We need a tabletop gantry bottle filler for small bottlers: people doing oils, cleaners and samples who still fill by hand. You put a tray of open bottles on the machine, it fills them two at a time and you take the tray away. We'd build about 40 a year, each to order for one customer, so expect the tray and the bottle to change from one order to the next. The first bottle is a plain 70 ml vial, 31 mm across and 107 mm tall. I want at least 30 of them in a tray, filled within two minutes and repeatable to 1 ml. For later trays both nozzles should reach anywhere in a 250 mm square, and the operator should be able to set their height by hand over at least 70 mm.

It has to carry 5 kg on the table and 0.3 kg of hose at the nozzles, and pump against up to 2 bar. These people change product several times a day, so nothing the liquid touches should need stripping or tools to swap. It gets splashed and wiped down. It must live on a bench space 950 wide, 850 deep and 650 high, including everything that moves, and weigh under 25 kg so two people can shift it. The electrics go in a separate box that supplies 24 V DC; its cables should plug on, with no way to mix them up.

We're a small machine shop. We have no welder, and at this number there will be no moulds or dies.

The designer's answer:

**What the tray asks for**

A 31 mm vial gets a 32 mm square pocket. At a pitch of 47 by 46 mm, six by six fit in a tray of 300 x 285 mm, which gives 36 bottles in 18 pairs. Full, they weigh about 36 x 80 g = 2.9 kg, so the 5 kg rating governs. The harsher case is 50 N set down on a corner of the table. The vial's mouth is 29 mm and a 5 mm nozzle has 12 mm to spare all round, so the axes need reliability more than precision.

**What moves**

I can move a bridge over a fixed tray, or move the tray under a fixed bridge. A moving bridge saves depth, but it must be driven at both feet or it skews, and it carries a motor and its cable along. With a moving table, both axis motors stay on the frame and no cable flexes. The price is depth. At the front end of its stroke the tray's handle stands 140 mm ahead of the base, and the rear motor ends 608 mm behind the base's front, so the sweep is 748 mm. The limit is 850, so the table moves.

The frame is 20-series V-slot extrusion in 6063, sawn to length and joined with cast corner brackets. A welded steel frame is out, as we have no welder. The channel beams are both structure and track: polycarbonate V wheels run in their outer slots, two of each four on eccentrics that set the preload. With 50 N on a corner, 152.5 mm out both ways, and wheels 50.35 mm from the middle, the far wheel is pulled up by 50 / 4 x (2 x 152.5 / 50.35 - 1) = 63 N. The V slot has to hold that.

Belts would be faster and precise enough. I choose Tr8 x 8 screws because the same beam section, end plates, carriage and nut then also serve the hand-set height axis, where a belt would need a stronger brake. A full step is 8 / 200 = 0.04 mm, and 133 mm/s takes 1,000 rpm. If a 1.26 N m NEMA 23 stepper keeps about 0.3 N m there and the nut loses half, the push is 2π x 0.5 x 0.3 / 0.008 = 118 N; I rate it at 115 N. Accelerating 7.5 kg of table and load at 2 m/s² takes 15 N.

The table travels 332.5 mm and the carriage 349.5 mm. A lever switch near each axis motor gives home. The switch's plate stops the leading wheel, and the end plate is the stop at the other end.

**Height by hand, without creep**

A knob turns the vertical screw, 8 mm a turn. That lead runs backwards: 1.3 kg of slide and hose gives at most 13 N x 8 / 2π = 17 N mm. A spring in the knob therefore presses a steel shim on a nylon washer with 29 N, which at a friction of 0.2 and a mean radius of 5.6 mm brakes with about 33 N mm. Oil on the washer could halve that, to no more than the slide's own torque, so the screw's cover has to keep it dry or the spring must be stronger. The stroke is 83 mm. The nozzle blocks hang in the upper slot of their bar. In the lower one they would touch the 107 mm vials after 61 mm, 9 short of the 70 asked for. As it is, the bar's underside, 13 mm above where theirs would be, meets the vials first, after 61 + 13 = 74 mm. The nozzles are 80 mm long, 20 more than the lower slot would need. For taller bottles the drop arm can be reset in its brackets.

**Keeping the liquid out of the machine**

Piston or gear pumps would dose well, but each change of product means stripping and washing them. In a peristaltic pump the liquid touches only the tube and the nozzle, and both lift out. The tube isn't modelled yet, and its material has to be chosen for each oil or cleaner. There are two heads, one for each nozzle, on a panel left of the frame, clear of the table.

Four 22 mm rollers run at 31.8 mm radius inside a race of 46.5 mm, which leaves a gap of 3.7 mm. Tube with a 2.4 mm wall is then squeezed by (4.8 - 3.7) / 4.8 = 23%. The race wraps 96 degrees and the rollers are 90 apart, so one always pinches. An adjustable race would forgive poor parts, but the operator could set it wrong. I fix the gap, and the faces we cut for it are milled or turned. I estimate 0.2 mm of scatter and 0.3 mm of opening under load, which still leaves (4.8 - 4.2) / 4.8 = 12%. That needs testing.

At this number the body, front support, track and latches are milled from acetal, with no draft to allow for. The track's arch seats on the support's arch, of 24 mm radius, which centres the race. The tube grips have ribbed V jaws and carry little load, so they are sintered in PA12.

Torque sets the pump motor. Tube of 9.5 mm bore holds at most 71 mm² x 2π x 39 mm = 17.4 ml a turn, so 2 bar asks 0.55 N m. With about 0.35 for the rollers, the need is some 0.9 N m. A 1.9 N m NEMA 23 gives an estimated 0.95 N m at 500 rpm, with next to nothing over. Tube of 4.8 mm bore delivers an estimated 3.7 ml a turn, so a vial takes 19 turns, or 2.3 s.

**Table, tray and splashes**

The table, tray, tray floor, shelf and pump panel are routed PVC, which doesn't corrode. The floor lifts off with tray and bottles. Two stainless cones on the table catch it from 4 mm aside, or 3 mm toward the side stops on the right, so a loaded tray needn't be aimed closely. A new bottle means a newly routed tray, and the nozzle blocks slide along their bar to a new pitch. The nozzles are 316 tube held by thumb screws.

Blackened screws and shaft collars would rust here, so ours are stainless. The home switches are sealed to IP67, and their solder tags get a glued shrink sleeve once the lead is on; that sleeve is still missing from the model.

**Cables**

Six leads, most of them held in clips, run to sealed sockets on a bracket behind the panel. No two share the same size, coding and pin count, so no plug fits another lead's socket. That bracket's screws reach the frame through the plastic panel and are no sure bond, so a strap joins its earth stud to the left upright. A ring under a nut would need a spanner each time the box is unplugged, so the box's earth lead pushes on a 6.3 mm flat tab on that stud, with a receptacle that latches.

**Building and reaching it**

Slot nuts go into the rails first, then base, uprights and beams. Each carriage rolls on before its screw and end plates. The vertical beam must be bolted to the X plate before its own carriage covers the screws. The pump heads are built on the bench and hung with the panel. The screws that hold the front support and grips are reached from behind through holes in the panel, so a head opens in place.

**Check against the brief**

- Bench space: met as drawn, at 858 wide, 748 deep over the full travel and 589.5 high. With hood and covers it isn't shown.
- Mass under 25 kg: about 17 kg from stock weights. The first machine may come out 2 or 3 kg heavier, and is to be weighed. With the 6 kg hood still to come that makes up to 26, over the limit, and the covers add to that. Either the hood gets lighter, or the buyer must say whether it may be carried by itself.
- At least 30 bottles: met, 36.
- Two minutes: 18 fills of 2.3 s are 41 s, and the moves add about 10 s plus starts and settling. Should be about a minute; to be tested.
- Repeatable to 1 ml: to be tested. Each roller passes about 0.9 ml, so the controller ends each dose on a whole quarter turn.
- Reach of 250 mm square: met, both nozzles cover 294 mm.
- Height range of 70 mm: met. The stroke is 83 mm, and 74 mm of it can be used over the 107 mm vials. The axes may move only in the top 25 mm, where the tips clear those vials.
- 5 kg and 0.3 kg: the drive force is ample, an estimated 115 N against 15 N for acceleration; the wheels' hold and the table's sag with the load at a corner are to be tested.
- 2 bar: to be tested. The largest tube would have hardly any torque margin at 500 rpm; at the 140 rpm it is held to, the motor has more to give.
- Tool-free change: met, with hand latches, sprung grips and thumb screws, as long as each tube is changed together with the nozzle tied to it.
- Splashes and wiping: only partly met. The PVC and stainless parts and the sealed home switches stand it, but the motors, lead screws and wheels are open, and the slot nuts, bearings, ball plungers and some pins are steel that can rust, and have to be replaced by stainless ones before release.
- 24 V and plug-on cables: met. Each of the six sockets takes only its own plug, and the earth lead latches on its tab.

Some weak spots stay open. The axes run open loop, so a jam loses position until the next homing, and so will each opening of the hood still to come. The drivers must therefore report a stall, and the controller must home before it fills again. No switch stops a pump when its track is opened, and nothing guards the moving table, so both need a risk assessment before delivery; these two I can't accept as they are. At full speed, and at an estimated 13 ml a turn, the largest tube would push 6.5 litres a minute through the nozzle's 4 mm bore at 8.6 m/s, so the controller holds that tube to 140 rpm. That gives 1.8 litres a minute at 2.4 m/s, about what the 4.8 mm tube sends through at 500 rpm.

Next to be done. The model below has none of it yet, and all three hold up its release:

1. A clear hood over table, carriage and pumps, with a door switch that cuts the power of all four drives through a seventh lead with its own coding. Its 2.5 m² of 2 mm polycarbonate weigh 6 kg where some 5 are left, so it must be lightened, or lift off for carrying if the buyer agrees; how it fits, with its door open too, in the 92 mm of width, 102 of depth and 60 of height left is to be worked out.
2. Covers for motors, lead screws and wheels, whose room, mass and heat are to be worked out.
3. Stainless slot nuts, bearings, ball plungers and pins in place of those that can rust.

design.py (build123d, millimetres) builds the pieces and their assembly, and ends with product, the parts list, where each made piece names the folder of its shop programs. Its other words: bodies: what moves as one, the first standing still; joins: how the copies of a body hold; joints: a tree, each at 0 in the pose drawn; stops: copies that meet at the end of a range; couples: gears, screws, belts and cables; followers: pushed along until they touch; springs: their two ends; cables: drawn only; order: each copy with the way it comes from, and how far; show: about six seconds of the product at work; carries: the load of its use; yearly: how many are made in a year; spec: the ratings, loads, sizes and flows of such a product; drives: what moves each axis; tools: tool points with their payload; tolerances: datums, sizes and fits that matter, by piece. Part 1 of 3:

FILE: design.py
"""Tabletop gantry bottle filler: a table on Y, a carriage on X, a hand-set nozzle slide on Z and two peristaltic pumps.

x = 0 is the middle of the base, y = 0 its front face, z = 0 the bench.
"""
import math
from collections import defaultdict

from build123d import *


# ---- V-slot profile, 20 series, slot 6
CELL = 20
SLOT_MOUTH, SLOT_THROAT = 9.2, 6.2  # the 90 degree V that the wheels run in
SLOT_LIP, SLOT_ROOM, SLOT_WALL = 1.8, 11, 3.45  # lip thickness, width under the lips, depth of the upright wall
CORE, CORE_FLAT, CORE_HOLE = 7.8, 5.7, 4.2
RAIL_R = 1.5
CELLS_2040 = [(-10, 0), (10, 0)]
CELLS_2060 = [(-20, 0), (0, 0), (20, 0)]
CELLS_C_BEAM = [(-30, 10), (-10, 10), (10, 10), (30, 10), (-30, 30), (30, 30)]
BEAM_W, BEAM_H = 80, 40
BEAM_TAPS, BEAM_TAP_DEPTH = [(-30, 30), (-10, 10), (10, 10), (30, 30)], 12  # M5, depth

# ---- frame
RAIL_L, RAIL_W = 500, 60
UPRIGHT_Y = 390  # front face of the uprights
BRIDGE_Z = 360  # middle of the bridge
Z_BEAM_L, Z_BEAM_FOOT = 250, 300
ARM_L, ARM_FOOT = 250, 288
PANEL_RAIL_L, PANEL_RAIL_Z = 220, 102
KEY_HOLE, KEY_HOLES_Z = 5, [PANEL_RAIL_Z + u for u, _ in CELLS_2040]  # a key reaches the panel rail's end screws through the left upright
BRACKET, BRACKET_W, BRACKET_T, BRACKET_WEB = 20, 18, 3, 2
M5_CLEAR, M4_CLEAR, M3_CLEAR = 5.5, 4.5, 3.4
LOW_HEAD_D, LOW_HEAD_H = 9, 1.6
LEAD_IN, RIM = 0.3, 0.5  # chamfers of seats and spacers, and of collars, rollers and discs
WASHER_T, THIN_NUT, LARGE_WASHER_D, LARGE_WASHER_T = 1, 2.5, 15, 1.2
INSERT_HOLE = 6  # for brass inserts M5

# ---- lead screw axes; along a beam: x across it, y up from its closed back, z along it
SCREW_D, SCREW_LEAD, SCREW_STARTS, SCREW_H = 8, 8, 4, 32.5
SCREW_EXTRA = 40  # a screw is this much longer than its beam
END_H, END_T, END_BORE = 48, 12, 10
END_RELIEF_D, END_RELIEF = 13, 0.5  # clears the bearing's inner ring
END_CBORE_D, END_CBORE = 10, 2
END_EDGE_X, END_EDGE_DEPTH = 10, 6
B688, B625 = (8, 10.6, 11, 16, 5), (5, 8.5, 9.1, 16, 5)  # ball bearings: bore, inner ring, outer ring's bore, outside, width
METAL_SEAT, PLASTIC_SEAT = 15.99, 15.95  # press seats of both bearings
SHIM_T = 1
COLLAR_D, COLLAR_L, COLLAR_BORE = 16, 8, 8.05  # as DIN 705 for 8 mm
PLATE, PLATE_T, PLATE_R = 125, 6, 10
AXLE = 50.35  # wheel axles, each way from the plate's middle; this presses the wheels into the rail's V
AXLE_HOLE, ECCENTRIC_HOLE, PLATE_CBORE = 5.2, 7.2, 1.6
AXLE_CBORE_D, ECCENTRIC_CBORE_D = 10, 12
PLATE_TAP_X, PLATE_TAP_Y, PLATE_SLOT = 30, 50, 2
RECESS, RECESS_R = 36, 4
NUT_SCREW = 10  # nut block screws, each way from the plate's middle
PLATE_TAPS = [(sx * PLATE_TAP_X, sy * PLATE_TAP_Y) for sx in (-1, 1) for sy in (-1, 1)]
PLATE_AXLES = [(-AXLE, k * AXLE) for k in (-1, 0, 1)]
PLATE_ECCENTRICS = [(AXLE, k * AXLE) for k in (-1, 0, 1)]
PLATE_SUNK = [(s * CELL / 2, PLATE_TAP_Y) for s in (-1, 1)]
PLATE_SLOTS = [(s * CELL / 2, -PLATE_TAP_Y) for s in (-1, 1)]
PLATE_HOLD = (30, 30)
PLATE_QUARTER = [(0, 0), (NUT_SCREW, NUT_SCREW), (0, 30), (10, 30), PLATE_HOLD, (40, 32.5), (50, 30), (40, 10), (30, 0)]  # plain fixing holes
PLATE_SPARES = sorted({(sx * x, sy * y) for x, y in PLATE_QUARTER for sx in (-1, 1) for sy in (-1, 1)})
WHEEL_D, WHEEL_W, WHEEL_TIP = 24, 10.2, 6  # standard V wheel
WHEEL_FLANK = (WHEEL_W - WHEEL_TIP) / 2
WHEEL_RIB_D = 14  # between its two bearings
SPACER_D, SPACER_BORE = 10, 5.2
WHEEL_SPACER, SHORT_SPACER, MOTOR_SPACER = 6, 4, 40
ECCENTRIC_AF, ECCENTRIC_SPIGOT, ECCENTRIC_SPIGOT_L, ECCENTRIC_BORE, THROW = 10, 7.1, 2.5, 5.1, 0.5
WHEEL_DROP = WHEEL_SPACER + SHIM_T + B625[4] + SHIM_T / 2  # plate's underside to the wheel's middle
PLATE_H = BEAM_H - CELL / 2 + WHEEL_DROP  # plate's underside above the beam's back
NUT_W, NUT_T, NUT_FRONT, NUT_BACK, NUT_R = 34, 12, 17, -18, 3  # anti-backlash nut block
NUT_SLIT_Y, NUT_SLIT_W, NUT_SLIT_END, NUT_GRUB_X, NUT_GRUB_L = -5.5, 5, -9, 10.5, 20
NUT_POCKET_AF, NUT_POCKET, NUT_POCKET_R = 8.4, 4.7, 1.1
COUPLING_D, COUPLING_L, COUPLING_GAP = 20, 25, 5.5
COUPLING_CLAMP_X, COUPLING_SCREW_Z, COUPLING_SEAT = 6.5, 4, 3
KNOB_D, KNOB_H, KNOB_T, KNOB_HUB, KNOB_BLEND, KNOB_BORE, KNOB_BORE_L = 42, 25, 8, 20, 3, 8.05, 19
KNOB_LOBES, KNOB_SCOOP_R, KNOB_SCOOP_AT = 6, 8, 26  # number of lobes
CROSS_PIN, KNOB_PIN_Z, Z_SCREW_FOOT = 3, 11.5, 8  # the knob is pinned to its screw, which ends this far below the beam
# a spring in the knob presses a shim on a nylon washer with 29 N: that brakes with 33 N mm, and the slide and hose turn the screw with at most 17
KNOB_WASHER, KNOB_SHIM, KNOB_LIFT, KNOB_WELL_D, KNOB_WELL = 1.6, 0.5, 2.5, 14.5, 7
KNOB_SPRING = {"wire": 1.2, "outer": 13, "active_coils": 2.5, "free_length": 14, "fitted_length": KNOB_LIFT + KNOB_WELL - KNOB_WASHER - KNOB_SHIM}
STOP_SPACER = 10  # two posts in the channel stop the nut block, 25 before the arm would reach the knob

# ---- NEMA 23 stepper
MOTOR_S, MOTOR_PITCH, MOTOR_FLANGE, MOTOR_CAP = 56.4, 47.14, 5, 14
MOTOR_PILOT, MOTOR_PILOT_H = 38.1, 1.6  # NEMA 23 face
MOTOR_L, SHAFT_D, SHAFT_L, SHAFT_FLAT, SHAFT_FLAT_L = 56, 6.35, 21, 0.5, 15
PUMP_MOTOR_L, PUMP_SHAFT_D = 76, 8
MOTOR_LEAD = 8  # the lead leaves this far from the rear end
END_MOTOR_HOLES = [(s * MOTOR_PITCH / 2, SCREW_H - MOTOR_PITCH / 2) for s in (-1, 1)]

# ---- home switches
SWITCH_T, SWITCH_PITCH, SWITCH_H = 6.4, 9.5, 25.5
LEVER_HINGE, LEVER_L, LEVER_LIFT, LEVER_PRESSED = (-8.6, 7.6), 16, 12.5, 8.7
SWITCH_PLATE_X, SWITCH_PLATE_Y, SWITCH_PLATE_T, SWITCH_PLATE_R = (-24, 10), (-13, 10.5), 4, 2  # its front edge stops the wheel before the lever bottoms
SWITCH_BOLTS = [(CELL / 2 - SWITCH_H, y) for y in (-7, 4)]

# ---- pose and strokes
X_AT, Y_AT, Z_AT = 73, 127, 427.5
X_RANGE, Y_RANGE, Z_RANGE = [-260.5, 89], [-64.5, 268], [-65, 18]

# ---- table and tray
TABLE, TABLE_T, TABLE_CBORE = 305, 6, 2
TABLE_TOP = CELL + PLATE_H + PLATE_T + SHORT_SPACER + TABLE_T
FLOOR_T, FLOOR_PLAY, FLOOR_BEVEL = 6, 0.3, 3  # the tray's floor lies on the table, beside two angles
TRAY_W, TRAY_D, TRAY_T, TRAY_Y = 300, 285, 6, -10  # TRAY_Y: its middle from the table's
POCKET, POCKET_R, POCKETS, PITCH_X, PITCH_Y, GRID_X = 32, 2.5, 6, 47, 46, -4
HANDLE_FOOT, HANDLE_TIP, HANDLE_OUT = 150, 76, 50
GRIP_FOOT, GRIP_TIP, GRIP_FROM, GRIP_TO = 90, 56, 8, 30
POST_D, POST_L = 6, 47.5
POST_TAP, M3_SINK = 8, 6.8
POST_INSET = 7
POSTS = [(GRID_X + sx * 2 * PITCH_X, sy * (TRAY_D / 2 - POST_INSET)) for sx in (-1, 1) for sy in (-1, 1)]
STOP_Y = TABLE / 2 - 12
LOCATOR_D, LOCATOR_LAND, LOCATOR_TIP, LOCATOR_H = 12, 3, 4, 10  # two cones on the table find the tray from 4 mm aside
LOCATOR_SPIGOT, LOCATOR_SPIGOT_L, LOCATOR_TAP, LOCATOR_SEAT, LOCATOR_HOLE, LOCATOR_SLOT = 7.95, 5.5, 8, 8, 12.2, 2
LOCATORS = [(GRID_X + s * 2 * PITCH_X, TRAY_Y) for s in (-1, 1)]
BOTTLE_D, BOTTLE_H, BOTTLE_WALL = 31, 107, 1

# ---- nozzle head
ANGLE, ANGLE_T, ANGLE_L, ANGLE_HOLE_UP, ANGLE_HOLE_OUT = 20, 3, 40, 13, 11
ANGLE_SECTION = [(0, 0), (0, ANGLE), (-ANGLE_T, ANGLE), (-ANGLE_T, ANGLE_T), (-ANGLE, ANGLE_T), (-ANGLE, 0)]
SHELF_W, SHELF_D, SHELF_T, SHELF_Z, SHELF_R = 120, 50, 6, 442, 3
HOSE_HOLE, HOSE_HOLE_Y = 16, -35  # guides the product tubes
BLOCK_W, BLOCK_D, BLOCK_T = 40, 58, 10
NOZZLE_D, NOZZLE_WALL, NOZZLE_L, NOZZLE_HOLE, NOZZLE_OUT, NOZZLE_UP = 5, 0.5, 80, 5.2, 41, 14  # tube of 3/16 inch bore is pushed on and tied; larger tube takes a reducer
THUMB_L = 16

# ---- pump panel
PANEL_W, PANEL_H, PANEL_X, PANEL_Z = 305, 405, -347.5, 289.5
PANEL_T = 10
PUMP_X, PUMP_Z, PUMP_OPEN = -359, (372, 196), (46, 82)
PANEL_WINDOW, PANEL_WINDOW_R, PANEL_ACCESS = 64, 6, 9  # for the motor, and for a key to reach the pump's screws
PANEL_BOLTS = [(x, z) for x in (-240, -200) for z in (130, 290, 440)]  # into the upright
RAIL_BOLT_Z = PANEL_RAIL_Z + CELL / 2
RAIL_BOLT = (-460, RAIL_BOLT_Z)  # into the panel rail
PANEL_CLIPS = [(-240, 325), (-240, 230), (-200, 165)]
DOCK_X, DOCK_W, DOCK_T, DOCK_UP, DOCK_DOWN, DOCK_OUT = -350, 200, 2, 10, 18, 60  # socket bracket
DOCK_BOLTS = [(x, RAIL_BOLT_Z) for x in (-420.5, -298.5)]
# connector: the plug's thread, the thread in the panel, its pitch, its nut's flats, the coupler's length above and below its flange, the plug's nose, grip and length
M12, M8 = (12, 16, 1.5, 19, 12, 24, 8.5, 15, 45), (8, 12, 1, 14, 10, 20, 6.5, 10, 33)  # IEC 61076-2
# lead: connector, coding, pins, x, and the distance behind the panel; no plug fits another lead's socket
LEADS = {"Upper pump": (M12, "L", 5, -434, 30), "Lower pump": (M12, "T", 4, -407, 30), "X motor": (M12, "A", 4, -312, 18),
         "X switch": (M8, "A", 3, -285, 18), "Y motor": (M12, "B", 5, -312, 45), "Y switch": (M8, "A", 4, -285, 45)}
SOCKET_NUT, PLUG_PIN, EARTH_AT = 3, 1, (-262, 30)
CLIP_T, CLIP_W, CLIP_REACH, PAIR_CLIP, LEAD_CLIP = 1.2, 10, 12, 8, 5  # the bores close on a motor and a switch cable, or on one motor cable
BOND_AT, TOOTHED_T = (-200, 75), 1  # earth screw in the back of the left upright
LUG_T, LUG_NECK, LUG_BARREL, LUG_SLEEVE = 0.8, 7.3, 4, 10.5  # crimp ring terminal M5
TAB_W, TAB_L, TAB_HOLE = 6.3, 14, 1.7  # flat tab for the cabinet's earth lead; its length from the stud's middle, and the hole that the receptacle latches in

# ---- pump; x to the right, y up from the rotor's axis, z out from the panel
PUMP_W, PUMP_H, PUMP_T, PUMP_R, PUMP_UP = 170, 152, 5, 10, 8
PUMP_BOLTS = [(sx * 75, PUMP_UP + sy * 65) for sx in (-1, 1) for sy in (-1, 1)]  # M4
HOUSING, HOUSING_H, HOUSING_R, HOUSING_EDGE = [(27, -62), (80, -13), (80, 20), (60, 44)], 18, 4, 1
HUMP_W, HUMP_TOP, HUMP_H, HUMP_R, HUMP_PIP, HUMP_PIP_D = 120, 78, 11, 8, (46, 70), 5
WELL_D, BAY_X, BAY_Y = 93, 53, 21.5  # the rotor's well and the track's bay go down to the level of the hump
PUMP_MOTOR_Z, MOTOR_ROOM, MOTOR_ROOM_R, PILOT_SEAT, PILOT_DEPTH, SHAFT_HOLE = 4, MOTOR_S + 2, 3.5, 38.12, 2, 10
# the hinge lies well behind the tube, so that the track comes down on it from above
HINGE_Y, HINGE_Z, HINGE_PIN, HINGE_PIN_L = 56, 12, 4, 36
HINGE_SEAT, HINGE_BORE = 3.95, 4.05  # tight in the lugs, free in the ears
EAR_X, EAR_R, EAR_TOP, EAR_BEVEL = (24, 38), 7.5, 24, 4.5
LUG_X, LUG_Y = EAR_X[1] + 0.15, (49.5, 63)
TROUGH_X, TROUGH_Y, TROUGH_FLOOR, TROUGH_R = 23, (41, 74), 3.4, 3.2  # room for each ear
RING_BORE, RING_CORD, RING_SEAT = 6, 2.5, 1.65  # an O-ring in the side of each ear, squeezed 28%, keeps the track open
DISC_D, DISC_T, DISC_GAP, DISC_SCREW_R, DISC_PIN_DEPTH = 90, 5, 22.2, 11, 3.2  # tube of 3/8 inch bore lies 21 wide when pinched
DISC_MARK_R, DISC_PIP_R, DISC_MARK_D, DISC_MARK = 40, 23, 4, 0.8
ROTOR_Z = 19  # inner face of the rear disc
TUBE_Z = ROTOR_Z + DISC_GAP / 2
ROLLERS, ROLLER_START = 4, 45
ROLLER_D, ROLLER_L, ROLLER_AT, ROLLER_PIN_L, ROLLER_SLEEVE = 22, 21.4, 31.8, 28, 10  # the pin is h8, and slips through the inner rings
ROLLER_SEAT = (ROLLER_L - ROLLER_SLEEVE) / 2
SPINDLE_D, SPIGOT_D, SPINDLE_TAIL, SPINDLE_NECK, SPINDLE_SCREW_Z, SPINDLE_TAP = 30, 12, 7, 6, 3.2, 8
SPIGOT_FIT, NOSE_D, NOSE_L, SPINDLE_BORE, SPINDLE_EDGE = SPIGOT_D - 0.04, B688[0] - 0.02, 6, PUMP_SHAFT_D + 0.02, 0.4
SPINDLE_BORE_L = PUMP_MOTOR_Z + SHAFT_L - ROTOR_Z + SPINDLE_TAIL  # the rotor seats on the end of the motor's shaft
FRONT_Z, FRONT_T, SPLIT_Y = 47, 8, -2
FRONT_FACE, NOSE_Z = FRONT_Z + FRONT_T, FRONT_Z + 1
SUPPORT_R, ARCH_R, SKIRT_IN, SKIRT_TOP, NOTCH_AT, SUPPORT_BLEND = 57, 24, 47, -32, (49, -9), 4.2
HUB_R, HUB_TIP_R, HUB_TOP, HUB_EDGE, HUB_BLEND = 20, 16, 63, 2, 3
SKIRT_R, SKIRT_SCREW_ANGLE, SKIRT_DOWEL_ANGLE, SKIRT_HOLE, SKIRT_HEAD = 52, 26, 44, 9, (8, 4.5)
DOWEL, DOWEL_L, DOWEL_OUT, DOWEL_SEAT, DOWEL_HOLE = 4, 16, 6, 3.96, 4.02
PIP_Y, PIP_D, PIP_DEPTH = -27, 7, 0.5
SPOUT_Z, SPOUT_D, SPOUT_BORE, SPOUT_L, SPOUT_OUT, SPOUT_SEAT = 42, 8, 4.3, 15, 9, 7.9  # drains the head if a tube bursts
TUBE_GAP = 3.7
TRACK_R, CROWN_R, TRACK_BACK, TRACK_FACE, TRACK_BLEND = ROLLER_AT + ROLLER_D / 2 + TUBE_GAP, 57, 14, 50, 5.5
TRACK_WRAP, FLARE_R, RAMP = 48, 20, 6.5  # the race, each way from the top; the radius of its mouths; the lead-in along its rear edge
WING, WING_ROOT, WING_BACK, WING_R = [(62, 14), (75, 27), (53, 44), (36, 44)], (40, 22), 19, 1.5
OUTLET_X, OUTLET_Z = (51, 63), 42
VISOR_R, VISOR_TOP, VISOR_Y, VISOR_CORNER, ARCH_PLAY = 55, 53, SPLIT_Y + 0.5, 5, 0.04  # the visor's arch seats on the support's, and centres the race
BOSS_X, BOSS_Y, BOSS_D, BOSS_H, HOOK_R, GROOVE_R = 41, 6, 13, 5.5, 17, 21.6
LATCH_Y, LATCH_W, LATCH_REACH, LATCH_H, LATCH_R = -14, 13, 20, 12, 1.5
LATCH_BORE, LATCH_WELL, LATCH_LIFT, LATCH_BODY_R, LATCH_SLOT, LIP_PLAY = 5.05, 9.4, 0.2, 13, 5, 0.05
SHOULDER_D, SHOULDER_L, LATCH_INSERT = 5, 6, 5  # shoulder screw, and the hole of its M4 insert
HEEL_R, HEEL_H, HEEL_BLEND, STOP_PIN, STOP_PIN_L, STOP_PIN_AT, STOP_PIN_OUT, STOP_PIN_SEAT = 3.7, 2.6, 1.1, 2, 8, 5.1, 2.4, 1.95
PLUNGER_AT, PLUNGER_L, BALL_D, BALL_STROKE, DIMPLE_D = 8.8, 12, 3, 0.9, 2.4  # ball plunger M5
BALL_PRESSED = LATCH_LIFT + BALL_D / 2 - BALL_STROKE - (BALL_D / math.sqrt(2) - DIMPLE_D / 2)  # negative: how far the ball stands back in a dimple
# tube grip: x along it, away from the rotor; y along the tube; z up from its seat
GRIP_AT, GRIP_ANGLE, GRIP_X, GRIP_W, GRIP_H, GRIP_BASE, GRIP_POST, GRIP_POST_H = (62, 3), 47, (-18, 22), 12, 33, 5, 3.5, 26
GRIP_SCREW, GRIP_HEAD, GRIP_INSERT, GRIP_PLAY, GRIP_PIN, GRIP_PIN_Z, JAW_BORE = 12, (6.5, 3.5), 4, 0.3, 3, 8.5, 3.5
VEE_X, VEE, VEE_Z, VEE_MOUTH, RIB_PITCH, RIB_GAP, RIB_DEPTH = -10.5, 5, TUBE_Z - HUMP_H, 5, 4.4, 2, 0.8  # two ribbed 90 degree Vs, for tube of 9.6 to 14.3 outside
JAW_GAP, JAW_END, JAW_SEAT, JAW_PITS, JAW_PIT = 1, 10, 2, (3, 7.5), (2.5, 6, 3)
JAW_TRAVEL, SPRING_WELL, SPRING_DISH = GRIP_X[1] - GRIP_POST - JAW_END, 8.6, 1
# it presses the smallest tube with 9 N and the largest with 17; four flanks then hold the smallest with 15 N at a friction of 0.6
GRIP_SPRING = {"wire": 0.8, "outer": 8, "active_coils": 7, "free_length": 23, "fitted_length": GRIP_X[1] - GRIP_POST + SPRING_DISH - JAW_SEAT}


def sin(degrees):
    return math.sin(math.radians(degrees))


def cos(degrees):
    return math.cos(math.radians(degrees))


ON_Z = (Align.CENTER, Align.CENTER, Align.MIN)
UNDER_Z = (Align.CENTER, Align.CENTER, Align.MAX)


# ======================================================================== rails

def v_slot_section(cells):
    """Cells of 20 mm: a slot in each free side, and half a void toward each neighbour."""
    half, wall = CELL / 2, CELL / 2 - SLOT_LIP
    slot = [(half, SLOT_MOUTH / 2), (half - (SLOT_MOUTH - SLOT_THROAT) / 2, SLOT_THROAT / 2), (wall, SLOT_THROAT / 2),
            (wall, SLOT_ROOM / 2), (half - SLOT_WALL, SLOT_ROOM / 2), (CORE / 2, CORE_FLAT / 2)]
    web, step = (CORE - CORE_FLAT) / 2, SLOT_ROOM / 2 + SLOT_LIP
    beside_slot = [(half, wall), (step, wall), (step, step - web), (CORE / 2, CORE_FLAT / 2)]
    beside_void = [(half, wall), (wall + web, wall), (CORE / 2, CORE_FLAT / 2)]
    with BuildSketch() as section:
        with Locations(*cells):
            Rectangle(CELL, CELL)
        fillet([v for v in section.vertices() if sum(abs(v.X - x) < CELL and abs(v.Y - y) < CELL for x, y in cells) == 1], RAIL_R)
        for x, y in cells:
            joined = lambda a: (x + round(CELL * cos(a)), y + round(CELL * sin(a))) in cells
            for a in (0, 90, 180, 270):
                left, right = [(beside_void if joined(a + turn) else beside_slot) if joined(a) else slot for turn in (90, -90)]
                with Locations(Location((x, y, 0), (0, 0, a))):
                    Polygon(*left, *[(u, -v) for u, v in reversed(right)], align=None, mode=Mode.SUBTRACT)
        with Locations(*cells):
            Circle(CORE_HOLE / 2, mode=Mode.SUBTRACT)
    return section.sketch


def make_rail(cells, length, taps=(), both_ends=True):
    section = v_slot_section(cells)
    with BuildPart() as rail:
        extrude(section, amount=length, dir=(0, 0, 1))
        if taps:
            with Locations(*[(x, y, z) for x, y in taps for z in (length - BEAM_TAP_DEPTH / 2, BEAM_TAP_DEPTH / 2)[:1 + both_ends]]):
                Cylinder(5 / 2, BEAM_TAP_DEPTH, mode=Mode.SUBTRACT)
    return rail.part


def make_frame_rail():
    return make_rail(CELLS_2060, RAIL_L)


def make_left_upright():
    with BuildPart() as upright:
        add(make_frame_rail())
        with Locations(*[Location((0, 0, z), (0, 90, 0)) for z in KEY_HOLES_Z]):
            Cylinder(KEY_HOLE / 2, RAIL_W, mode=Mode.SUBTRACT)
    return upright.part


def make_head_rail():
    return make_rail(CELLS_2040, ARM_L)


def make_panel_rail():
    return make_rail(CELLS_2040, PANEL_RAIL_L, CELLS_2040, both_ends=False)


def make_axis_beam():
    return make_rail(CELLS_C_BEAM, RAIL_L, BEAM_TAPS)


def make_z_beam():
    return make_rail(CELLS_C_BEAM, Z_BEAM_L, BEAM_TAPS)


def make_corner_bracket():
    """Cast bracket for 20 series rails: its legs lie along x and z, with a web at each side."""
    with BuildPart() as bracket:
        with BuildSketch(Plane.XZ):
            Polygon((0, 0), (BRACKET, 0), (BRACKET, BRACKET_T), (BRACKET_T, BRACKET), (0, BRACKET), align=None)
        extrude(amount=BRACKET_W / 2, both=True)
        with Locations((BRACKET_T, 0, BRACKET_T)):
            Box(BRACKET, BRACKET_W - 2 * BRACKET_WEB, BRACKET, align=(Align.MIN, Align.CENTER, Align.MIN), mode=Mode.SUBTRACT)
        with Locations(Location((CELL / 2, 0, 0)), Location((0, 0, CELL / 2), (0, 90, 0))):
            Cylinder(M5_CLEAR / 2, BRACKET_T, align=ON_Z, mode=Mode.SUBTRACT)
    return bracket.part


def make_angle(length, holes_x):
    """Sawn angle along x: one leg stands on y = 0, the other lies toward -y."""
    with BuildPart() as angle:
        with BuildSketch(Plane.YZ):
            Polygon(*ANGLE_SECTION, align=None)
        extrude(amount=length / 2, both=True)
        with Locations(*[Location((x, -ANGLE_HOLE_OUT, 0)) for x in holes_x], *[Location((x, 0, ANGLE_HOLE_UP), (90, 0, 0)) for x in holes_x]):
            Cylinder(M5_CLEAR / 2, ANGLE_T, align=ON_Z, mode=Mode.SUBTRACT)
    return angle.part


def make_double_angle():
    return make_angle(ANGLE_L, (-CELL / 2, CELL / 2))


def make_table_angle():
    return make_angle(ANGLE, (0,))


# ======================================================================== axis pieces

def make_end_plate():
    """z = 0 lies against the beam."""
    with BuildPart() as plate:
        Box(BEAM_W, END_H, END_T, align=(Align.CENTER, Align.MIN, Align.MIN))
        with Locations(*[(x, y, END_T) for x, y in BEAM_TAPS]):
            CounterBoreHole(M5_CLEAR / 2, END_CBORE_D / 2, END_CBORE)
        with Locations(*END_MOTOR_HOLES):  # two M5 of the NEMA 23 pattern
            Hole(5 / 2)
        with Locations((0, SCREW_H)):
            Hole(END_BORE / 2)
            Cylinder(METAL_SEAT / 2, B688[4], align=ON_Z, mode=Mode.SUBTRACT)  # seat of bearing 688
            Cylinder(END_RELIEF_D / 2, B688[4] + END_RELIEF, align=ON_Z, mode=Mode.SUBTRACT)
        with Locations(*[Location((s * END_EDGE_X, END_H, END_T / 2), (-90, 0, 0)) for s in (-1, 1)]):
            Hole(5 / 2, END_EDGE_DEPTH)
        chamfer(plate.faces().sort_by(Axis.Z)[0].edges().filter_by(GeomType.CIRCLE).sort_by(SortBy.RADIUS)[-1], LEAD_IN)
    return plate.part


def make_carriage_plate():
    """It travels along y; the wheels hang under z = 0."""
    with BuildPart() as plate:
        with BuildSketch():
            RectangleRounded(PLATE, PLATE, PLATE_R)
            with Locations(*PLATE_SLOTS):
                SlotCenterToCenter(PLATE_SLOT, AXLE_HOLE, rotation=90, mode=Mode.SUBTRACT)
        extrude(amount=PLATE_T)
        with BuildSketch(Plane.XY.offset(PLATE_T)):
            RectangleRounded(RECESS, RECESS, RECESS_R)
            with Locations(*PLATE_SLOTS):
                SlotCenterToCenter(PLATE_SLOT, AXLE_CBORE_D, rotation=90)
        extrude(amount=-PLATE_CBORE, mode=Mode.SUBTRACT)
        with Locations(Plane.XY.offset(PLATE_T)):
            with Locations(*PLATE_AXLES, *PLATE_SUNK):
                CounterBoreHole(AXLE_HOLE / 2, AXLE_CBORE_D / 2, PLATE_CBORE)
            with Locations(*PLATE_ECCENTRICS):
                CounterBoreHole(ECCENTRIC_HOLE / 2, ECCENTRIC_CBORE_D / 2, PLATE_CBORE)
            with Locations(*PLATE_SPARES):
                Hole(AXLE_HOLE / 2)
            with Locations(*PLATE_TAPS):
                Hole(5 / 2)
    return plate.part


def turned(*profile):
    """A round piece about z from its (radius, z) corners."""
    with BuildPart() as piece:
        with BuildSketch(Plane.XZ):
            Polygon(*profile, align=None)
        revolve(axis=Axis.Z)
    return piece.part


def make_ring(bore, outside, length, edge=0):
    with BuildPart() as ring:
        with BuildSketch():
            Circle(outside / 2)
            Circle(bore / 2, mode=Mode.SUBTRACT)
        extrude(amount=length)
        if edge:
            chamfer(ring.edges().filter_by(GeomType.CIRCLE).group_by(SortBy.RADIUS)[-1], edge)
    return ring.part


# Wheels, spacers, eccentrics, collars and nut blocks are the stock parts of the rail system.
def make_v_wheel():
    half = [(WHEEL_D / 2, WHEEL_TIP / 2), (WHEEL_D / 2 - WHEEL_FLANK, WHEEL_W / 2), (PLASTIC_SEAT / 2 + LEAD_IN, WHEEL_W / 2),
            (PLASTIC_SEAT / 2, WHEEL_W / 2 - LEAD_IN), (PLASTIC_SEAT / 2, SHIM_T / 2), (WHEEL_RIB_D / 2, SHIM_T / 2)]
    return turned(*half, *[(r, -z) for r, z in reversed(half)])


def make_spacer(length):
    return make_ring(SPACER_BORE, SPACER_D, length, LEAD_IN)


def make_eccentric():
    """Its spigot turns in the plate and so shifts the axle; drawn at the middle of its throw."""
    with BuildPart() as eccentric:
        with BuildSketch():
            RegularPolygon(ECCENTRIC_AF / 2, 6, major_radius=False)
        extrude(amount=WHEEL_SPACER)
        Cylinder(ECCENTRIC_SPIGOT / 2, WHEEL_SPACER + ECCENTRIC_SPIGOT_L, align=ON_Z)
        with Locations((0, THROW)):
            Hole(ECCENTRIC_BORE / 2)
    return eccentric.part


def make_lock_collar():
    with BuildPart() as collar:
        add(make_ring(COLLAR_BORE, COLLAR_D, COLLAR_L, RIM))
        with Locations(Location((0, COLLAR_D / 2, COLLAR_L / 2), (-90, 0, 0))):
            Hole(4 / 2, COLLAR_D / 2)
    return collar.part


def make_nut_block():
    """The screw runs along y through z = 0. A grub screw spreads the slit and takes out the play."""
    with BuildPart() as block:
        with BuildSketch():
            with Locations((0, (NUT_FRONT + NUT_BACK) / 2)):
                RectangleRounded(NUT_W, NUT_FRONT - NUT_BACK, NUT_R)
            with Locations((NUT_SLIT_END + NUT_W / 2, NUT_SLIT_Y)):
                SlotCenterToCenter(NUT_W, NUT_SLIT_W, mode=Mode.SUBTRACT)
            with Locations((-NUT_SCREW, NUT_SCREW), (NUT_SCREW, NUT_SCREW)):
                Circle(AXLE_HOLE / 2, mode=Mode.SUBTRACT)
        extrude(amount=NUT_T / 2, both=True)
        with BuildSketch(Plane.XY.offset(-NUT_T / 2)) as pockets:
            with Locations((-NUT_SCREW, NUT_SCREW), (NUT_SCREW, NUT_SCREW)):
                RegularPolygon(NUT_POCKET_AF / 2, 6, major_radius=False, rotation=30)
            fillet(pockets.vertices(), NUT_POCKET_R)
        extrude(amount=NUT_POCKET, mode=Mode.SUBTRACT)
        with Locations(Plane.XZ.offset(-NUT_BACK)):
            Hole(SCREW_D / 2)  # Tr8 x 8: four starts at a pitch of 2, drawn plain
            with Locations((NUT_GRUB_X, 0)):
                Hole(5 / 2, NUT_SLIT_Y - NUT_BACK)
    return block.part


def make_knob():
    with BuildPart() as knob:
        Cylinder(KNOB_HUB / 2, KNOB_H, align=ON_Z)
        with BuildSketch(Plane.XY.offset(KNOB_H)):
            Circle(KNOB_D / 2)
            with PolarLocations(KNOB_SCOOP_AT, KNOB_LOBES, start_angle=180 / KNOB_LOBES):
                Circle(KNOB_SCOOP_R, mode=Mode.SUBTRACT)
        extrude(amount=-KNOB_T)
        fillet(knob.edges().filter_by(GeomType.CIRCLE).group_by(Axis.Z)[1].filter_by(lambda edge: edge.is_closed), KNOB_BLEND)
        Cylinder(KNOB_BORE / 2, KNOB_BORE_L, align=ON_Z, mode=Mode.SUBTRACT)
        Cylinder(KNOB_WELL_D / 2, KNOB_WELL, align=ON_Z, mode=Mode.SUBTRACT)
        with Locations(Location((0, 0, KNOB_PIN_Z), (0, 90, 0))):
            Cylinder(CROSS_PIN / 2, KNOB_HUB, mode=Mode.SUBTRACT)
    return knob.part


def make_coil(spring):
    return make_ring(spring["outer"] - 2 * spring["wire"], spring["outer"], spring["fitted_length"])


def make_knob_spring():
    return make_coil(KNOB_SPRING)


def make_switch_plate():
    with BuildPart() as plate:
        with BuildSketch():
            with Locations((sum(SWITCH_PLATE_X) / 2, sum(SWITCH_PLATE_Y) / 2)):
                RectangleRounded(SWITCH_PLATE_X[1] - SWITCH_PLATE_X[0], SWITCH_PLATE_Y[1] - SWITCH_PLATE_Y[0], SWITCH_PLATE_R)
            with Locations(*SWITCH_BOLTS):
                Circle(M5_CLEAR / 2, mode=Mode.SUBTRACT)
            with GridLocations(SWITCH_PITCH, 0, 2, 1):
                Circle(2 / 2, mode=Mode.SUBTRACT)
        extrude(amount=SWITCH_PLATE_T)
    return plate.part


# ======================================================================== table, tray, head and panel

FLOOR_POSTS = [(x, y + TRAY_Y) for x, y in POSTS]
TABLE_STOP_HOLES = [(TABLE / 2 + ANGLE_T - ANGLE_HOLE_OUT, s * STOP_Y) for s in (-1, 1)]


def make_table():
    with BuildPart() as table:
        Box(TABLE, TABLE, TABLE_T, align=ON_Z)
        with Locations(Plane.XY.offset(TABLE_T)):
            with Locations(*PLATE_TAPS, *TABLE_STOP_HOLES):
                CounterBoreHole(M5_CLEAR / 2, END_CBORE_D / 2, TABLE_CBORE)
            with Locations(*LOCATORS):
                Hole(LOCATOR_SEAT / 2)
    return table.part


def make_locator():
    r, spigot = LOCATOR_D / 2, LOCATOR_SPIGOT / 2
    with BuildPart() as locator:
        add(turned((0, -LOCATOR_SPIGOT_L), (spigot - LEAD_IN, -LOCATOR_SPIGOT_L), (spigot, LEAD_IN - LOCATOR_SPIGOT_L), (spigot, 0),
                   (r, 0), (r, LOCATOR_LAND), (LOCATOR_TIP / 2, LOCATOR_H), (0, LOCATOR_H)))
        with Locations((0, 0, -LOCATOR_SPIGOT_L)):
            Cylinder(5 / 2, LOCATOR_TAP, align=ON_Z, mode=Mode.SUBTRACT)
    return locator.part


def make_tray_floor():
    """The bottles stand on it. A hole and a slot take the table's two cones."""
    with BuildPart() as floor:
        with BuildSketch():
            Rectangle(TABLE - 2 * FLOOR_PLAY, TABLE)
            with Locations(LOCATORS[0]):
                Circle(LOCATOR_HOLE / 2, mode=Mode.SUBTRACT)
            with Locations(LOCATORS[1]):
                SlotCenterToCenter(LOCATOR_SLOT, LOCATOR_HOLE, mode=Mode.SUBTRACT)
        extrude(amount=FLOOR_T)
        chamfer(floor.edges().filter_by(Axis.Y).group_by(Axis.X)[-1].sort_by(Axis.Z)[0], FLOOR_BEVEL)
        with Locations(*[Location((x, y, 0), (180, 0, 0)) for x, y in FLOOR_POSTS]):
            CounterSinkHole(M3_CLEAR / 2, M3_SINK / 2, counter_sink_angle=90)
    return floor.part


def make_tray():
    edge = TRAY_D / 2
    handle = [(HANDLE_FOOT / 2, edge), (HANDLE_TIP / 2, edge + HANDLE_OUT), (-HANDLE_TIP / 2, edge + HANDLE_OUT), (-HANDLE_FOOT / 2, edge)]
    grip = [(GRIP_FOOT / 2, edge + GRIP_FROM), (GRIP_TIP / 2, edge + GRIP_TO), (-GRIP_TIP / 2, edge + GRIP_TO), (-GRIP_FOOT / 2, edge + GRIP_FROM)]
    with BuildPart() as tray:
        with BuildSketch() as plan:
            Rectangle(TRAY_W, TRAY_D)
            with Locations(Location((GRID_X, 0)), Location((GRID_X, 0, 0), (0, 0, 180))):
                Polygon(*handle, align=None)
                Polygon(*grip, align=None, mode=Mode.SUBTRACT)
            fillet(plan.vertices(), POCKET_R)
            with Locations((GRID_X, 0)):
                with GridLocations(PITCH_X, PITCH_Y, POCKETS, POCKETS):
                    RectangleRounded(POCKET, POCKET, POCKET_R, mode=Mode.SUBTRACT)
            with Locations(*POSTS):
                Circle(M3_CLEAR / 2, mode=Mode.SUBTRACT)
        extrude(amount=TRAY_T)
    return tray.part


def make_tray_post():
    with BuildPart() as post:
        Cylinder(POST_D / 2, POST_L, align=ON_Z)
        with Locations((0, 0, 0), (0, 0, POST_L - POST_TAP)):
            Cylinder(3 / 2, POST_TAP, align=ON_Z, mode=Mode.SUBTRACT)
    return post.part


ANGLE_TAPS = [(s * CELL / 2, -ANGLE_HOLE_OUT) for s in (-1, 1)]
HOSE_HOLES = [(s * PITCH_X / 2, HOSE_HOLE_Y) for s in (-1, 1)]


def make_shelf():
    with BuildPart() as shelf:
        with BuildSketch():
            RectangleRounded(SHELF_W, SHELF_D, SHELF_R, align=(Align.CENTER, Align.MAX))
            with Locations(*HOSE_HOLES):
                Circle(HOSE_HOLE / 2, mode=Mode.SUBTRACT)
            with Locations(*ANGLE_TAPS):
                Circle(INSERT_HOLE / 2, mode=Mode.SUBTRACT)
        extrude(amount=-SHELF_T)
    return shelf.part


def make_nozzle_block():
    with BuildPart() as block:
        Box(BLOCK_W, BLOCK_D, BLOCK_T, align=(Align.CENTER, Align.MAX, Align.MAX))
        with Locations(*ANGLE_TAPS):
            Hole(5 / 2)
        with Locations((0, -NOZZLE_OUT)):
            Hole(NOZZLE_HOLE / 2)
        with Locations(Location((0, -BLOCK_D, -BLOCK_T / 2), (90, 0, 0))):  # thumb screw
            Hole(4 / 2, BLOCK_D - NOZZLE_OUT)
    return block.part


def make_nozzle():
    return make_ring(NOZZLE_D - 2 * NOZZLE_WALL, NOZZLE_D, NOZZLE_L)


PANEL_WINDOWS = [(PUMP_X - PANEL_X, z - PANEL_Z) for z in PUMP_Z]
PANEL_M4 = [(x + u, y + v) for x, y in PANEL_WINDOWS for u, v in PUMP_BOLTS]
PANEL_M5 = [(x - PANEL_X, z - PANEL_Z) for x, z in [*PANEL_BOLTS, *PANEL_CLIPS, *DOCK_BOLTS, RAIL_BOLT]]
SKIRT_SCREWS, SKIRT_DOWELS = [[(s * SKIRT_R * sin(a), -SKIRT_R * cos(a)) for s in (-1, 1)] for a in (SKIRT_SCREW_ANGLE, SKIRT_DOWEL_ANGLE)]
GRIP_SCREWS = [(s * (GRIP_AT[0] + k * GRIP_SCREW * cos(GRIP_ANGLE)), GRIP_AT[1] + k * GRIP_SCREW * sin(GRIP_ANGLE)) for s in (-1, 1) for k in (-1, 1)]
PANEL_KEYS = [(x + u, y + v) for x, y in PANEL_WINDOWS for u, v in SKIRT_SCREWS + GRIP_SCREWS]


def make_pump_panel():
    with BuildPart() as panel:
        with BuildSketch():
            Rectangle(PANEL_W, PANEL_H)
            with Locations(*PANEL_WINDOWS):
                RectangleRounded(PANEL_WINDOW, PANEL_WINDOW, PANEL_WINDOW_R, mode=Mode.SUBTRACT)
            with Locations(*PANEL_M4):
                Circle(M4_CLEAR / 2, mode=Mode.SUBTRACT)
            with Locations(*PANEL_M5):
                Circle(M5_CLEAR / 2, mode=Mode.SUBTRACT)
            with Locations(*PANEL_KEYS):
                Circle(PANEL_ACCESS / 2, mode=Mode.SUBTRACT)
        extrude(amount=PANEL_T)
    return panel.part


DOCK_HOLES = [(x - DOCK_X, y, size[1] + 0.2) for size, _, _, x, y in LEADS.values()] + [(EARTH_AT[0] - DOCK_X, EARTH_AT[1], M5_CLEAR)]


def make_socket_bracket():
    """A folded angle: the shelf lies on z = 0, and the foot stands against the panel at y = 0."""
    top = DOCK_DOWN + DOCK_UP
    with BuildPart() as bracket:
        with BuildSketch(Plane.YZ) as section:
            Polygon((0, 0), (DOCK_OUT, 0), (DOCK_OUT, DOCK_T), (DOCK_T, DOCK_T), (DOCK_T, top), (0, top), align=None)
            for corner, radius in ((0, 2 * DOCK_T), (DOCK_T, DOCK_T)):
                fillet(section.vertices().sort_by_distance((corner, corner))[0], radius)
        extrude(amount=DOCK_W / 2, both=True)
        for x, y, d in DOCK_HOLES:
            with Locations((x, y)):
                Cylinder(d / 2, DOCK_T, align=ON_Z, mode=Mode.SUBTRACT)
        with Locations(*[Location((x - DOCK_X, 0, DOCK_DOWN), (-90, 0, 0)) for x, _ in DOCK_BOLTS]):
            Cylinder(M5_CLEAR / 2, DOCK_T, align=ON_Z, mode=Mode.SUBTRACT)
    return bracket.part


# ======================================================================== pump

def mirrored(half):
    return [*half, *[(-x, y) for x, y in reversed(half)]]


def both(*points):
    return [(s * x, y) for x, y in points for s in (-1, 1)]


def corners_at(sketch, *points):
    """The sketch's corners that lie nearest to these points and to their mirror images."""
    return [sketch.vertices().sort_by_distance(p)[0] for p in both(*points)]


def between(x, y):
    """A rectangle from x[0] to x[1] and y[0] to y[1]."""
    return [(x[0], y[0]), (x[1], y[0]), (x[1], y[1]), (x[0], y[1])]


def sides(corners):
    """An outline and its mirror image."""
    return [corners, [(-x, y) for x, y in reversed(corners)]]


def on_grip(x, y):
    return GRIP_AT[0] + x * cos(GRIP_ANGLE) - y * sin(GRIP_ANGLE), GRIP_AT[1] + x * sin(GRIP_ANGLE) + y * cos(GRIP_ANGLE)


HINGE_LINE = Location((0, HINGE_Y, HINGE_Z), (0, 90, 0))
TROUGHS = both(((TROUGH_X + LUG_X) / 2, sum(TROUGH_Y) / 2))
MOTOR_CORNERS = [(sx * MOTOR_PITCH / 2, sy * MOTOR_PITCH / 2) for sx in (-1, 1) for sy in (-1, 1)]
PIVOTS = both((BOSS_X, LATCH_Y))
DIMPLES = both((BOSS_X, LATCH_Y - PLUNGER_AT), (BOSS_X, LATCH_Y + PLUNGER_AT))
STOP_PINS = both((BOSS_X + STOP_PIN_AT, LATCH_Y))
FLARE_AT = ((TRACK_R + FLARE_R) * sin(TRACK_WRAP), (TRACK_R + FLARE_R) * cos(TRACK_WRAP))


# A pump maker moulds these pieces. At this number body, support, track and latches, which set the squeeze, are milled from acetal,
# and the grips are sintered; none has draft
def make_pump_body():
    half = GRIP_W / 2 + GRIP_PLAY
    channel = [on_grip(x, y) for x, y in between((GRIP_X[0] - HOUSING_R, 2 * GRIP_X[1]), (-half, half))]
    bay = [(BAY_X, BAY_Y), (BAY_X, LUG_Y[0]), (LUG_X, LUG_Y[0]), (LUG_X, LUG_Y[1]), (PUMP_W / 2, LUG_Y[1]), (PUMP_W / 2, PUMP_H)]
    with BuildPart() as body:
        with BuildSketch():
            with Locations((0, PUMP_UP)):
                RectangleRounded(PUMP_W, PUMP_H, PUMP_R)
            with Locations(*PUMP_BOLTS):
                Circle(M4_CLEAR / 2, mode=Mode.SUBTRACT)
        extrude(amount=PUMP_T)
        with BuildSketch() as housing:
            Polygon(*mirrored([*HOUSING, (HUMP_W / 2, HUMP_TOP)]), align=None)
            fillet(corners_at(housing, *HOUSING), HOUSING_R)
            fillet(corners_at(housing, (HUMP_W / 2, HUMP_TOP)), HUMP_R)
        extrude(amount=HOUSING_H)
        # the rotor's well, the track's bay between two hinge lugs, and a channel for each grip
        with BuildSketch(Plane.XY.offset(HUMP_H)) as room:
            Circle(WELL_D / 2)
            Polygon(*mirrored(bay), align=None)
            for outline in sides(channel):
                Polygon(*outline, align=None)
            fillet(corners_at(room, *bay[:2], channel[0]), HOUSING_R)
        extrude(amount=HOUSING_H, mode=Mode.SUBTRACT)
        chamfer(body.faces().group_by(Axis.Z)[-1].edges(), HOUSING_EDGE)
        with BuildSketch(Plane.XY.offset(TROUGH_FLOOR)):
            with Locations(*TROUGHS):
                RectangleRounded(LUG_X - TROUGH_X, TROUGH_Y[1] - TROUGH_Y[0], TROUGH_R)
        extrude(amount=HUMP_H - TROUGH_FLOOR, mode=Mode.SUBTRACT)
        with Locations(HINGE_LINE):
            with Locations(*[(0, 0, s * (LUG_X + HUMP_W / 2) / 2) for s in (-1, 1)]):
                Cylinder(HINGE_SEAT / 2, HUMP_W / 2 - LUG_X, mode=Mode.SUBTRACT)
        with Locations(*[(x, y, HUMP_H) for x, y in both(HUMP_PIP)]):
            Hole(HUMP_PIP_D / 2, PIP_DEPTH)
        # the NEMA 23 face, and the support's dowels, which are reamed with its pilot
        with BuildSketch():
            RectangleRounded(MOTOR_ROOM, MOTOR_ROOM, MOTOR_ROOM_R)
        extrude(amount=PUMP_MOTOR_Z, mode=Mode.SUBTRACT)
        Cylinder(PILOT_SEAT / 2, PUMP_MOTOR_Z + PILOT_DEPTH, align=ON_Z, mode=Mode.SUBTRACT)
        Hole(SHAFT_HOLE / 2)
        with Locations(*MOTOR_CORNERS):  # for M5 inserts
            Hole(INSERT_HOLE / 2)
        with Locations(*SKIRT_DOWELS):
            Hole(DOWEL_SEAT / 2)
        for places, clear, (head, depth) in ((SKIRT_SCREWS, M4_CLEAR, SKIRT_HEAD), (GRIP_SCREWS, M3_CLEAR, GRIP_HEAD)):
            with Locations(*places):
                Hole(clear / 2)
                Cylinder(head / 2, depth, align=ON_Z, mode=Mode.SUBTRACT)
    return body.part


def make_front_support():
    with BuildPart() as support:
        with BuildSketch(Plane.XY.offset(FRONT_Z)) as plate:
            Circle(SUPPORT_R)
            with Locations((0, SPLIT_Y)):
                Rectangle(2 * SUPPORT_R, 2 * SUPPORT_R, align=(Align.CENTER, Align.MIN), mode=Mode.SUBTRACT)
            Circle(ARCH_R)
            for outline in sides(between((NOTCH_AT[0], SUPPORT_R), (SKIRT_TOP, NOTCH_AT[1]))):  # finger room beside each latch
                Polygon(*outline, align=None, mode=Mode.SUBTRACT)
            fillet(corners_at(plate, NOTCH_AT, (ARCH_R, SPLIT_Y)), SUPPORT_BLEND)
            fillet(corners_at(plate, (SUPPORT_R, SPLIT_Y), (SUPPORT_R, NOTCH_AT[1])), WING_R)
        extrude(amount=FRONT_T)
        with BuildSketch(Plane.XY.offset(HOUSING_H)):
            Circle(SUPPORT_R)
            Circle(SKIRT_IN, mode=Mode.SUBTRACT)
            with Locations((0, SKIRT_TOP)):
                Rectangle(3 * SUPPORT_R, 2 * SUPPORT_R, align=(Align.CENTER, Align.MIN), mode=Mode.SUBTRACT)
        extrude(amount=FRONT_Z - HOUSING_H)
        with Locations((0, 0, FRONT_FACE)):
            Cone(HUB_R, HUB_TIP_R, HUB_TOP - FRONT_FACE, align=ON_Z)
        rims = support.edges().filter_by(lambda edge: edge.is_closed).sort_by(Axis.Z)
        fillet(rims[-1], HUB_EDGE)
        fillet(support.edges().filter_by(lambda edge: edge.is_closed).sort_by(Axis.Z)[0], HUB_BLEND)
        with Locations(Plane.XY.offset(FRONT_FACE)):
            with Locations((0, PIP_Y)):
                Hole(PIP_D / 2, PIP_DEPTH)
            with Locations(*PIVOTS):  # for M4 inserts
                Hole(LATCH_INSERT / 2, FRONT_T)
            with Locations(*STOP_PINS):
                Hole(STOP_PIN_SEAT / 2, FRONT_T)
            with Locations(*DIMPLES):  # the latch's ball drops in, open and shut
                Cone(0, DIMPLE_D / 2, DIMPLE_D / 2, align=UNDER_Z, mode=Mode.SUBTRACT)
        with Locations((0, 0, FRONT_Z)):  # seat of bearing 688
            Cylinder(PLASTIC_SEAT / 2, NOSE_Z + B688[4] - FRONT_Z, align=ON_Z, mode=Mode.SUBTRACT)
            Cylinder(END_RELIEF_D / 2, NOSE_Z + B688[4] + 2 - FRONT_Z, align=ON_Z, mode=Mode.SUBTRACT)
            Cone(PLASTIC_SEAT / 2 + RIM, PLASTIC_SEAT / 2, RIM, align=ON_Z, mode=Mode.SUBTRACT)
        for places, d in ((SKIRT_SCREWS, LATCH_INSERT), (SKIRT_DOWELS, DOWEL_HOLE)):
            with Locations(*[(x, y, HOUSING_H) for x, y in places]):
                Cylinder(d / 2, SKIRT_HOLE, align=ON_Z, mode=Mode.SUBTRACT)
        with Locations(Location((0, -SKIRT_R, SPOUT_Z), (90, 0, 0))):
            Cylinder(SPOUT_SEAT / 2, 2 * (SUPPORT_R - SKIRT_IN), mode=Mode.SUBTRACT)
    return support.part


def track_outline():
    """The crown and both wings."""
    with BuildSketch() as outline:
        Polygon(*mirrored([WING_ROOT, *WING]), align=None)
        with BuildLine():
            crown = ThreePointArc(WING[-1], (0, CROWN_R), (-WING[-1][0], WING[-1][1]))
            Line(crown @ 1, crown @ 0)
        make_face()
        fillet(corners_at(outline, *WING[1:3]), WING_R)
        fillet(corners_at(outline, WING[-1]), TRACK_BLEND)
    return outline.sketch

def make_track():
    """Drawn shut, about the rotor's axis."""
    outline, ear_back = track_outline(), HINGE_Z - EAR_R
    with BuildPart() as track:
        with BuildSketch(Plane.XY.offset(TRACK_BACK)):
            add(outline)
            Circle(TRACK_R, mode=Mode.SUBTRACT)
        extrude(amount=FRONT_Z - TRACK_BACK)
        with BuildSketch(Plane.XY.offset(TRACK_BACK)) as ears:
            add(outline)
            for ear in sides(between(EAR_X, (WING[-1][1] - TRACK_BLEND, HINGE_Y + EAR_R))):
                Polygon(*ear, align=None)
            fillet(corners_at(ears, (EAR_X[0], CROWN_R - TRACK_BLEND), (EAR_X[1], WING[-1][1])), TRACK_BLEND)
            Circle(TRACK_R, mode=Mode.SUBTRACT)
        extrude(amount=EAR_TOP - TRACK_BACK)
        # the race ends in two round mouths, and a slot parts it from each wing
        with BuildSketch(Plane.XY.offset(TRACK_BACK)):
            for mouth in sides([(0, 0), (OUTLET_X[0], 0), (OUTLET_X[0], FLARE_AT[1]), FLARE_AT]):
                Polygon(*mouth, align=None)
            with Locations(*both(FLARE_AT)):
                Circle(FLARE_R, mode=Mode.SUBTRACT)
            for outlet in sides(between(OUTLET_X, (0, CROWN_R))):
                Polygon(*outlet, align=None)
        extrude(amount=OUTLET_Z - TRACK_BACK, mode=Mode.SUBTRACT)
        with BuildSketch(Plane.XY.offset(TRACK_BACK)):
            for tip in sides(between((OUTLET_X[1], PUMP_W / 2), (0, CROWN_R))):
                Polygon(*tip, align=None)
        extrude(amount=WING_BACK - TRACK_BACK, mode=Mode.SUBTRACT)
        race = track.edges().group_by(Axis.Z)[0].filter_by(GeomType.CIRCLE).filter_by(lambda edge: round(edge.radius, 3) in (round(TRACK_R, 3), FLARE_R))
        chamfer(race, RAMP)
        # face plate and visor
        with BuildSketch(Plane.XY.offset(FRONT_Z)) as visor:
            Circle(VISOR_R)
            Circle(ARCH_R + ARCH_PLAY, mode=Mode.SUBTRACT)
            with Locations((0, VISOR_Y)):
                Rectangle(2 * SUPPORT_R, SUPPORT_R, align=(Align.CENTER, Align.MAX), mode=Mode.SUBTRACT)
            fillet(corners_at(visor, (ARCH_R, VISOR_Y)), VISOR_CORNER)
            fillet(corners_at(visor, (VISOR_R, VISOR_Y)), WING_R)
        extrude(amount=VISOR_TOP - FRONT_Z)
        with BuildSketch(Plane.XY.offset(FRONT_Z)) as plate:
            add(outline)
            Circle(TRACK_R, mode=Mode.SUBTRACT)
            add(visor.sketch_local)
            fillet(corners_at(plate, (VISOR_R - 2, WING[0][1] + 3)), TRACK_BLEND)
        extrude(amount=TRACK_FACE - FRONT_Z)
        # each latch's lip runs in a groove across its boss, and draws the track down on the arch
        with BuildSketch(Plane.XY.offset(VISOR_TOP)) as bosses:
            with Locations(*PIVOTS):
                Circle(HOOK_R)
            with Locations(*both((BOSS_X, BOSS_Y))):
                Circle(BOSS_D / 2, mode=Mode.INTERSECT)
        extrude(amount=BOSS_H)
        with BuildSketch(Plane.XY.offset(VISOR_TOP)):
            with Locations(*both((BOSS_X, BOSS_Y))):
                Circle(BOSS_D / 2)
            with Locations(*PIVOTS):
                Circle(GROOVE_R, mode=Mode.SUBTRACT)
        extrude(amount=BOSS_H)
        # two hinge ears
        with BuildSketch(Plane.XY.offset(ear_back)):
            for ear in sides(between(EAR_X, (HINGE_Y - EAR_R, HINGE_Y + EAR_R))):
                Polygon(*ear, align=None)
        extrude(amount=TRACK_BACK - ear_back)
        chamfer(track.edges().filter_by(Axis.X).group_by(Axis.Z)[0].group_by(Axis.Y)[-1], EAR_BEVEL)
        for turn in (0, 180):
            with Locations(HINGE_LINE * Rot(turn, 0, 0) * Pos(0, 0, EAR_X[1])):
                Cylinder(HINGE_BORE / 2, EAR_X[1] - EAR_X[0], align=UNDER_Z, mode=Mode.SUBTRACT)
                Cylinder(RING_BORE / 2 + RING_CORD, RING_SEAT, align=UNDER_Z, mode=Mode.SUBTRACT)
    return track.part


def make_latch():
    """A turn button, open. Half a turn takes the straight lip at its tip round the hook of the track's boss, like a sash lock."""
    lip = HOOK_R + LIP_PLAY
    with BuildPart() as latch:
        with BuildSketch() as outline:
            Circle(LATCH_W / 2)
            Rectangle(LATCH_W, LATCH_REACH, align=(Align.CENTER, Align.MAX))
            fillet(outline.vertices().group_by(Axis.Y)[0], LATCH_R)
        extrude(amount=LATCH_H)
        with BuildSketch():  # the hook passes under here
            Rectangle(2 * LATCH_W, lip, align=(Align.CENTER, Align.MAX))
            Circle(LATCH_BODY_R, mode=Mode.SUBTRACT)
        extrude(amount=LATCH_SLOT, mode=Mode.SUBTRACT)
        with BuildSketch() as heel:  # the stop pin meets one end of this relief open, and the other shut
            with Locations((0, -STOP_PIN / 2)):
                Rectangle(2 * LATCH_W, LATCH_W, align=(Align.CENTER, Align.MIN))
            Circle(HEEL_R, mode=Mode.SUBTRACT)
            fillet(corners_at(heel, (HEEL_R, -STOP_PIN / 2)), HEEL_BLEND)
        extrude(amount=HEEL_H, mode=Mode.SUBTRACT)
        with Locations((0, 0, LATCH_H)):
            CounterBoreHole(LATCH_BORE / 2, LATCH_WELL / 2, LATCH_H - SHOULDER_L + LATCH_LIFT)
            with Locations((0, -PLUNGER_AT)):
                Hole(5 / 2)
    return latch.part


def vee(lip, back):
    """The face of a jaw from its foot up, with its lips at x = lip: a V for the tube and a lead-in above it. back is 1 or -1."""
    return [(lip, VEE_Z - VEE), (lip + back * VEE, VEE_Z), (lip, VEE_Z + VEE), (lip, VEE_Z + VEE + 1), (lip + back * VEE_MOUTH, GRIP_H)]


def rib_grooves(lip, back):
    with BuildPart() as grooves:
        for y in (-RIB_PITCH / 2, RIB_PITCH / 2):
            with BuildSketch(Plane.XZ.offset(y)):
                Polygon((lip, VEE_Z - VEE - RIB_DEPTH), (lip + back * (VEE + RIB_DEPTH), VEE_Z), (lip, VEE_Z + VEE + RIB_DEPTH), align=None)
            extrude(amount=RIB_GAP / 2, both=True)
    return grooves.part


def make_tube_grip():
    """The fixed jaw, and the post that seats the spring."""
    lip, post = VEE_X + VEE, GRIP_X[1] - GRIP_POST
    with BuildPart() as grip:
        with BuildSketch(Plane.XZ):
            Polygon((GRIP_X[0], 0), (GRIP_X[1], 0), (GRIP_X[1], GRIP_POST_H), (post, GRIP_POST_H), (post, GRIP_BASE), (lip, GRIP_BASE),
                    *vee(lip, -1), (GRIP_X[0], GRIP_H), align=None)
        extrude(amount=GRIP_W / 2, both=True)
        ends = grip.edges().filter_by(Axis.Z).group_by(Axis.X)
        fillet(ends[0] + ends[-1], 2)
        add(rib_grooves(lip, -1), mode=Mode.SUBTRACT)
        with Locations(Location((GRIP_X[0], 0, GRIP_PIN_Z), (0, 90, 0))):
            Cylinder(GRIP_PIN / 2, GRIP_X[1] - GRIP_X[0], align=ON_Z, mode=Mode.SUBTRACT)
        with Locations(Location((post, 0, VEE_Z), (0, 90, 0))):
            Cylinder(SPRING_WELL / 2, SPRING_DISH, align=ON_Z, mode=Mode.SUBTRACT)
        with GridLocations(2 * GRIP_SCREW, 0, 2, 1):  # for M3 inserts
            Cylinder(GRIP_INSERT / 2, GRIP_BASE, align=ON_Z, mode=Mode.SUBTRACT)
    return grip.part


def make_grip_jaw():
    """Drawn shut. A thumb in its two pits draws it back along the pin."""
    stop, foot = VEE_X + VEE, GRIP_BASE + GRIP_PLAY
    lip, toe = stop + JAW_GAP, 2 * GRIP_PIN_Z - foot
    with BuildPart() as jaw:
        with BuildSketch(Plane.XZ):
            Polygon((JAW_END, GRIP_H), *reversed(vee(lip, 1)), (lip, toe), (stop, toe), (stop, foot), (JAW_END, foot), align=None)
        extrude(amount=GRIP_W / 2, both=True)
        add(rib_grooves(lip, 1), mode=Mode.SUBTRACT)
        with Locations(Location((stop, 0, GRIP_PIN_Z), (0, 90, 0))):
            Cylinder(JAW_BORE / 2, JAW_END - stop, align=ON_Z, mode=Mode.SUBTRACT)
        with Locations(Location((JAW_SEAT, 0, VEE_Z), (0, 90, 0))):
            Cylinder(SPRING_WELL / 2, JAW_END - JAW_SEAT, align=ON_Z, mode=Mode.SUBTRACT)
        with Locations(*[(x, 0, GRIP_H) for x in JAW_PITS]):
            Box(*JAW_PIT, align=UNDER_Z, mode=Mode.SUBTRACT)
    return jaw.part


def make_grip_spring():
    return make_coil(GRIP_SPRING)


def round_rotor(radius, start=ROLLER_START):
    return [(radius * cos(start + k * 360 / ROLLERS), radius * sin(start + k * 360 / ROLLERS)) for k in range(ROLLERS)]


DISC_MARKS = round_rotor(DISC_MARK_R) + round_rotor(DISC_PIP_R, 0)
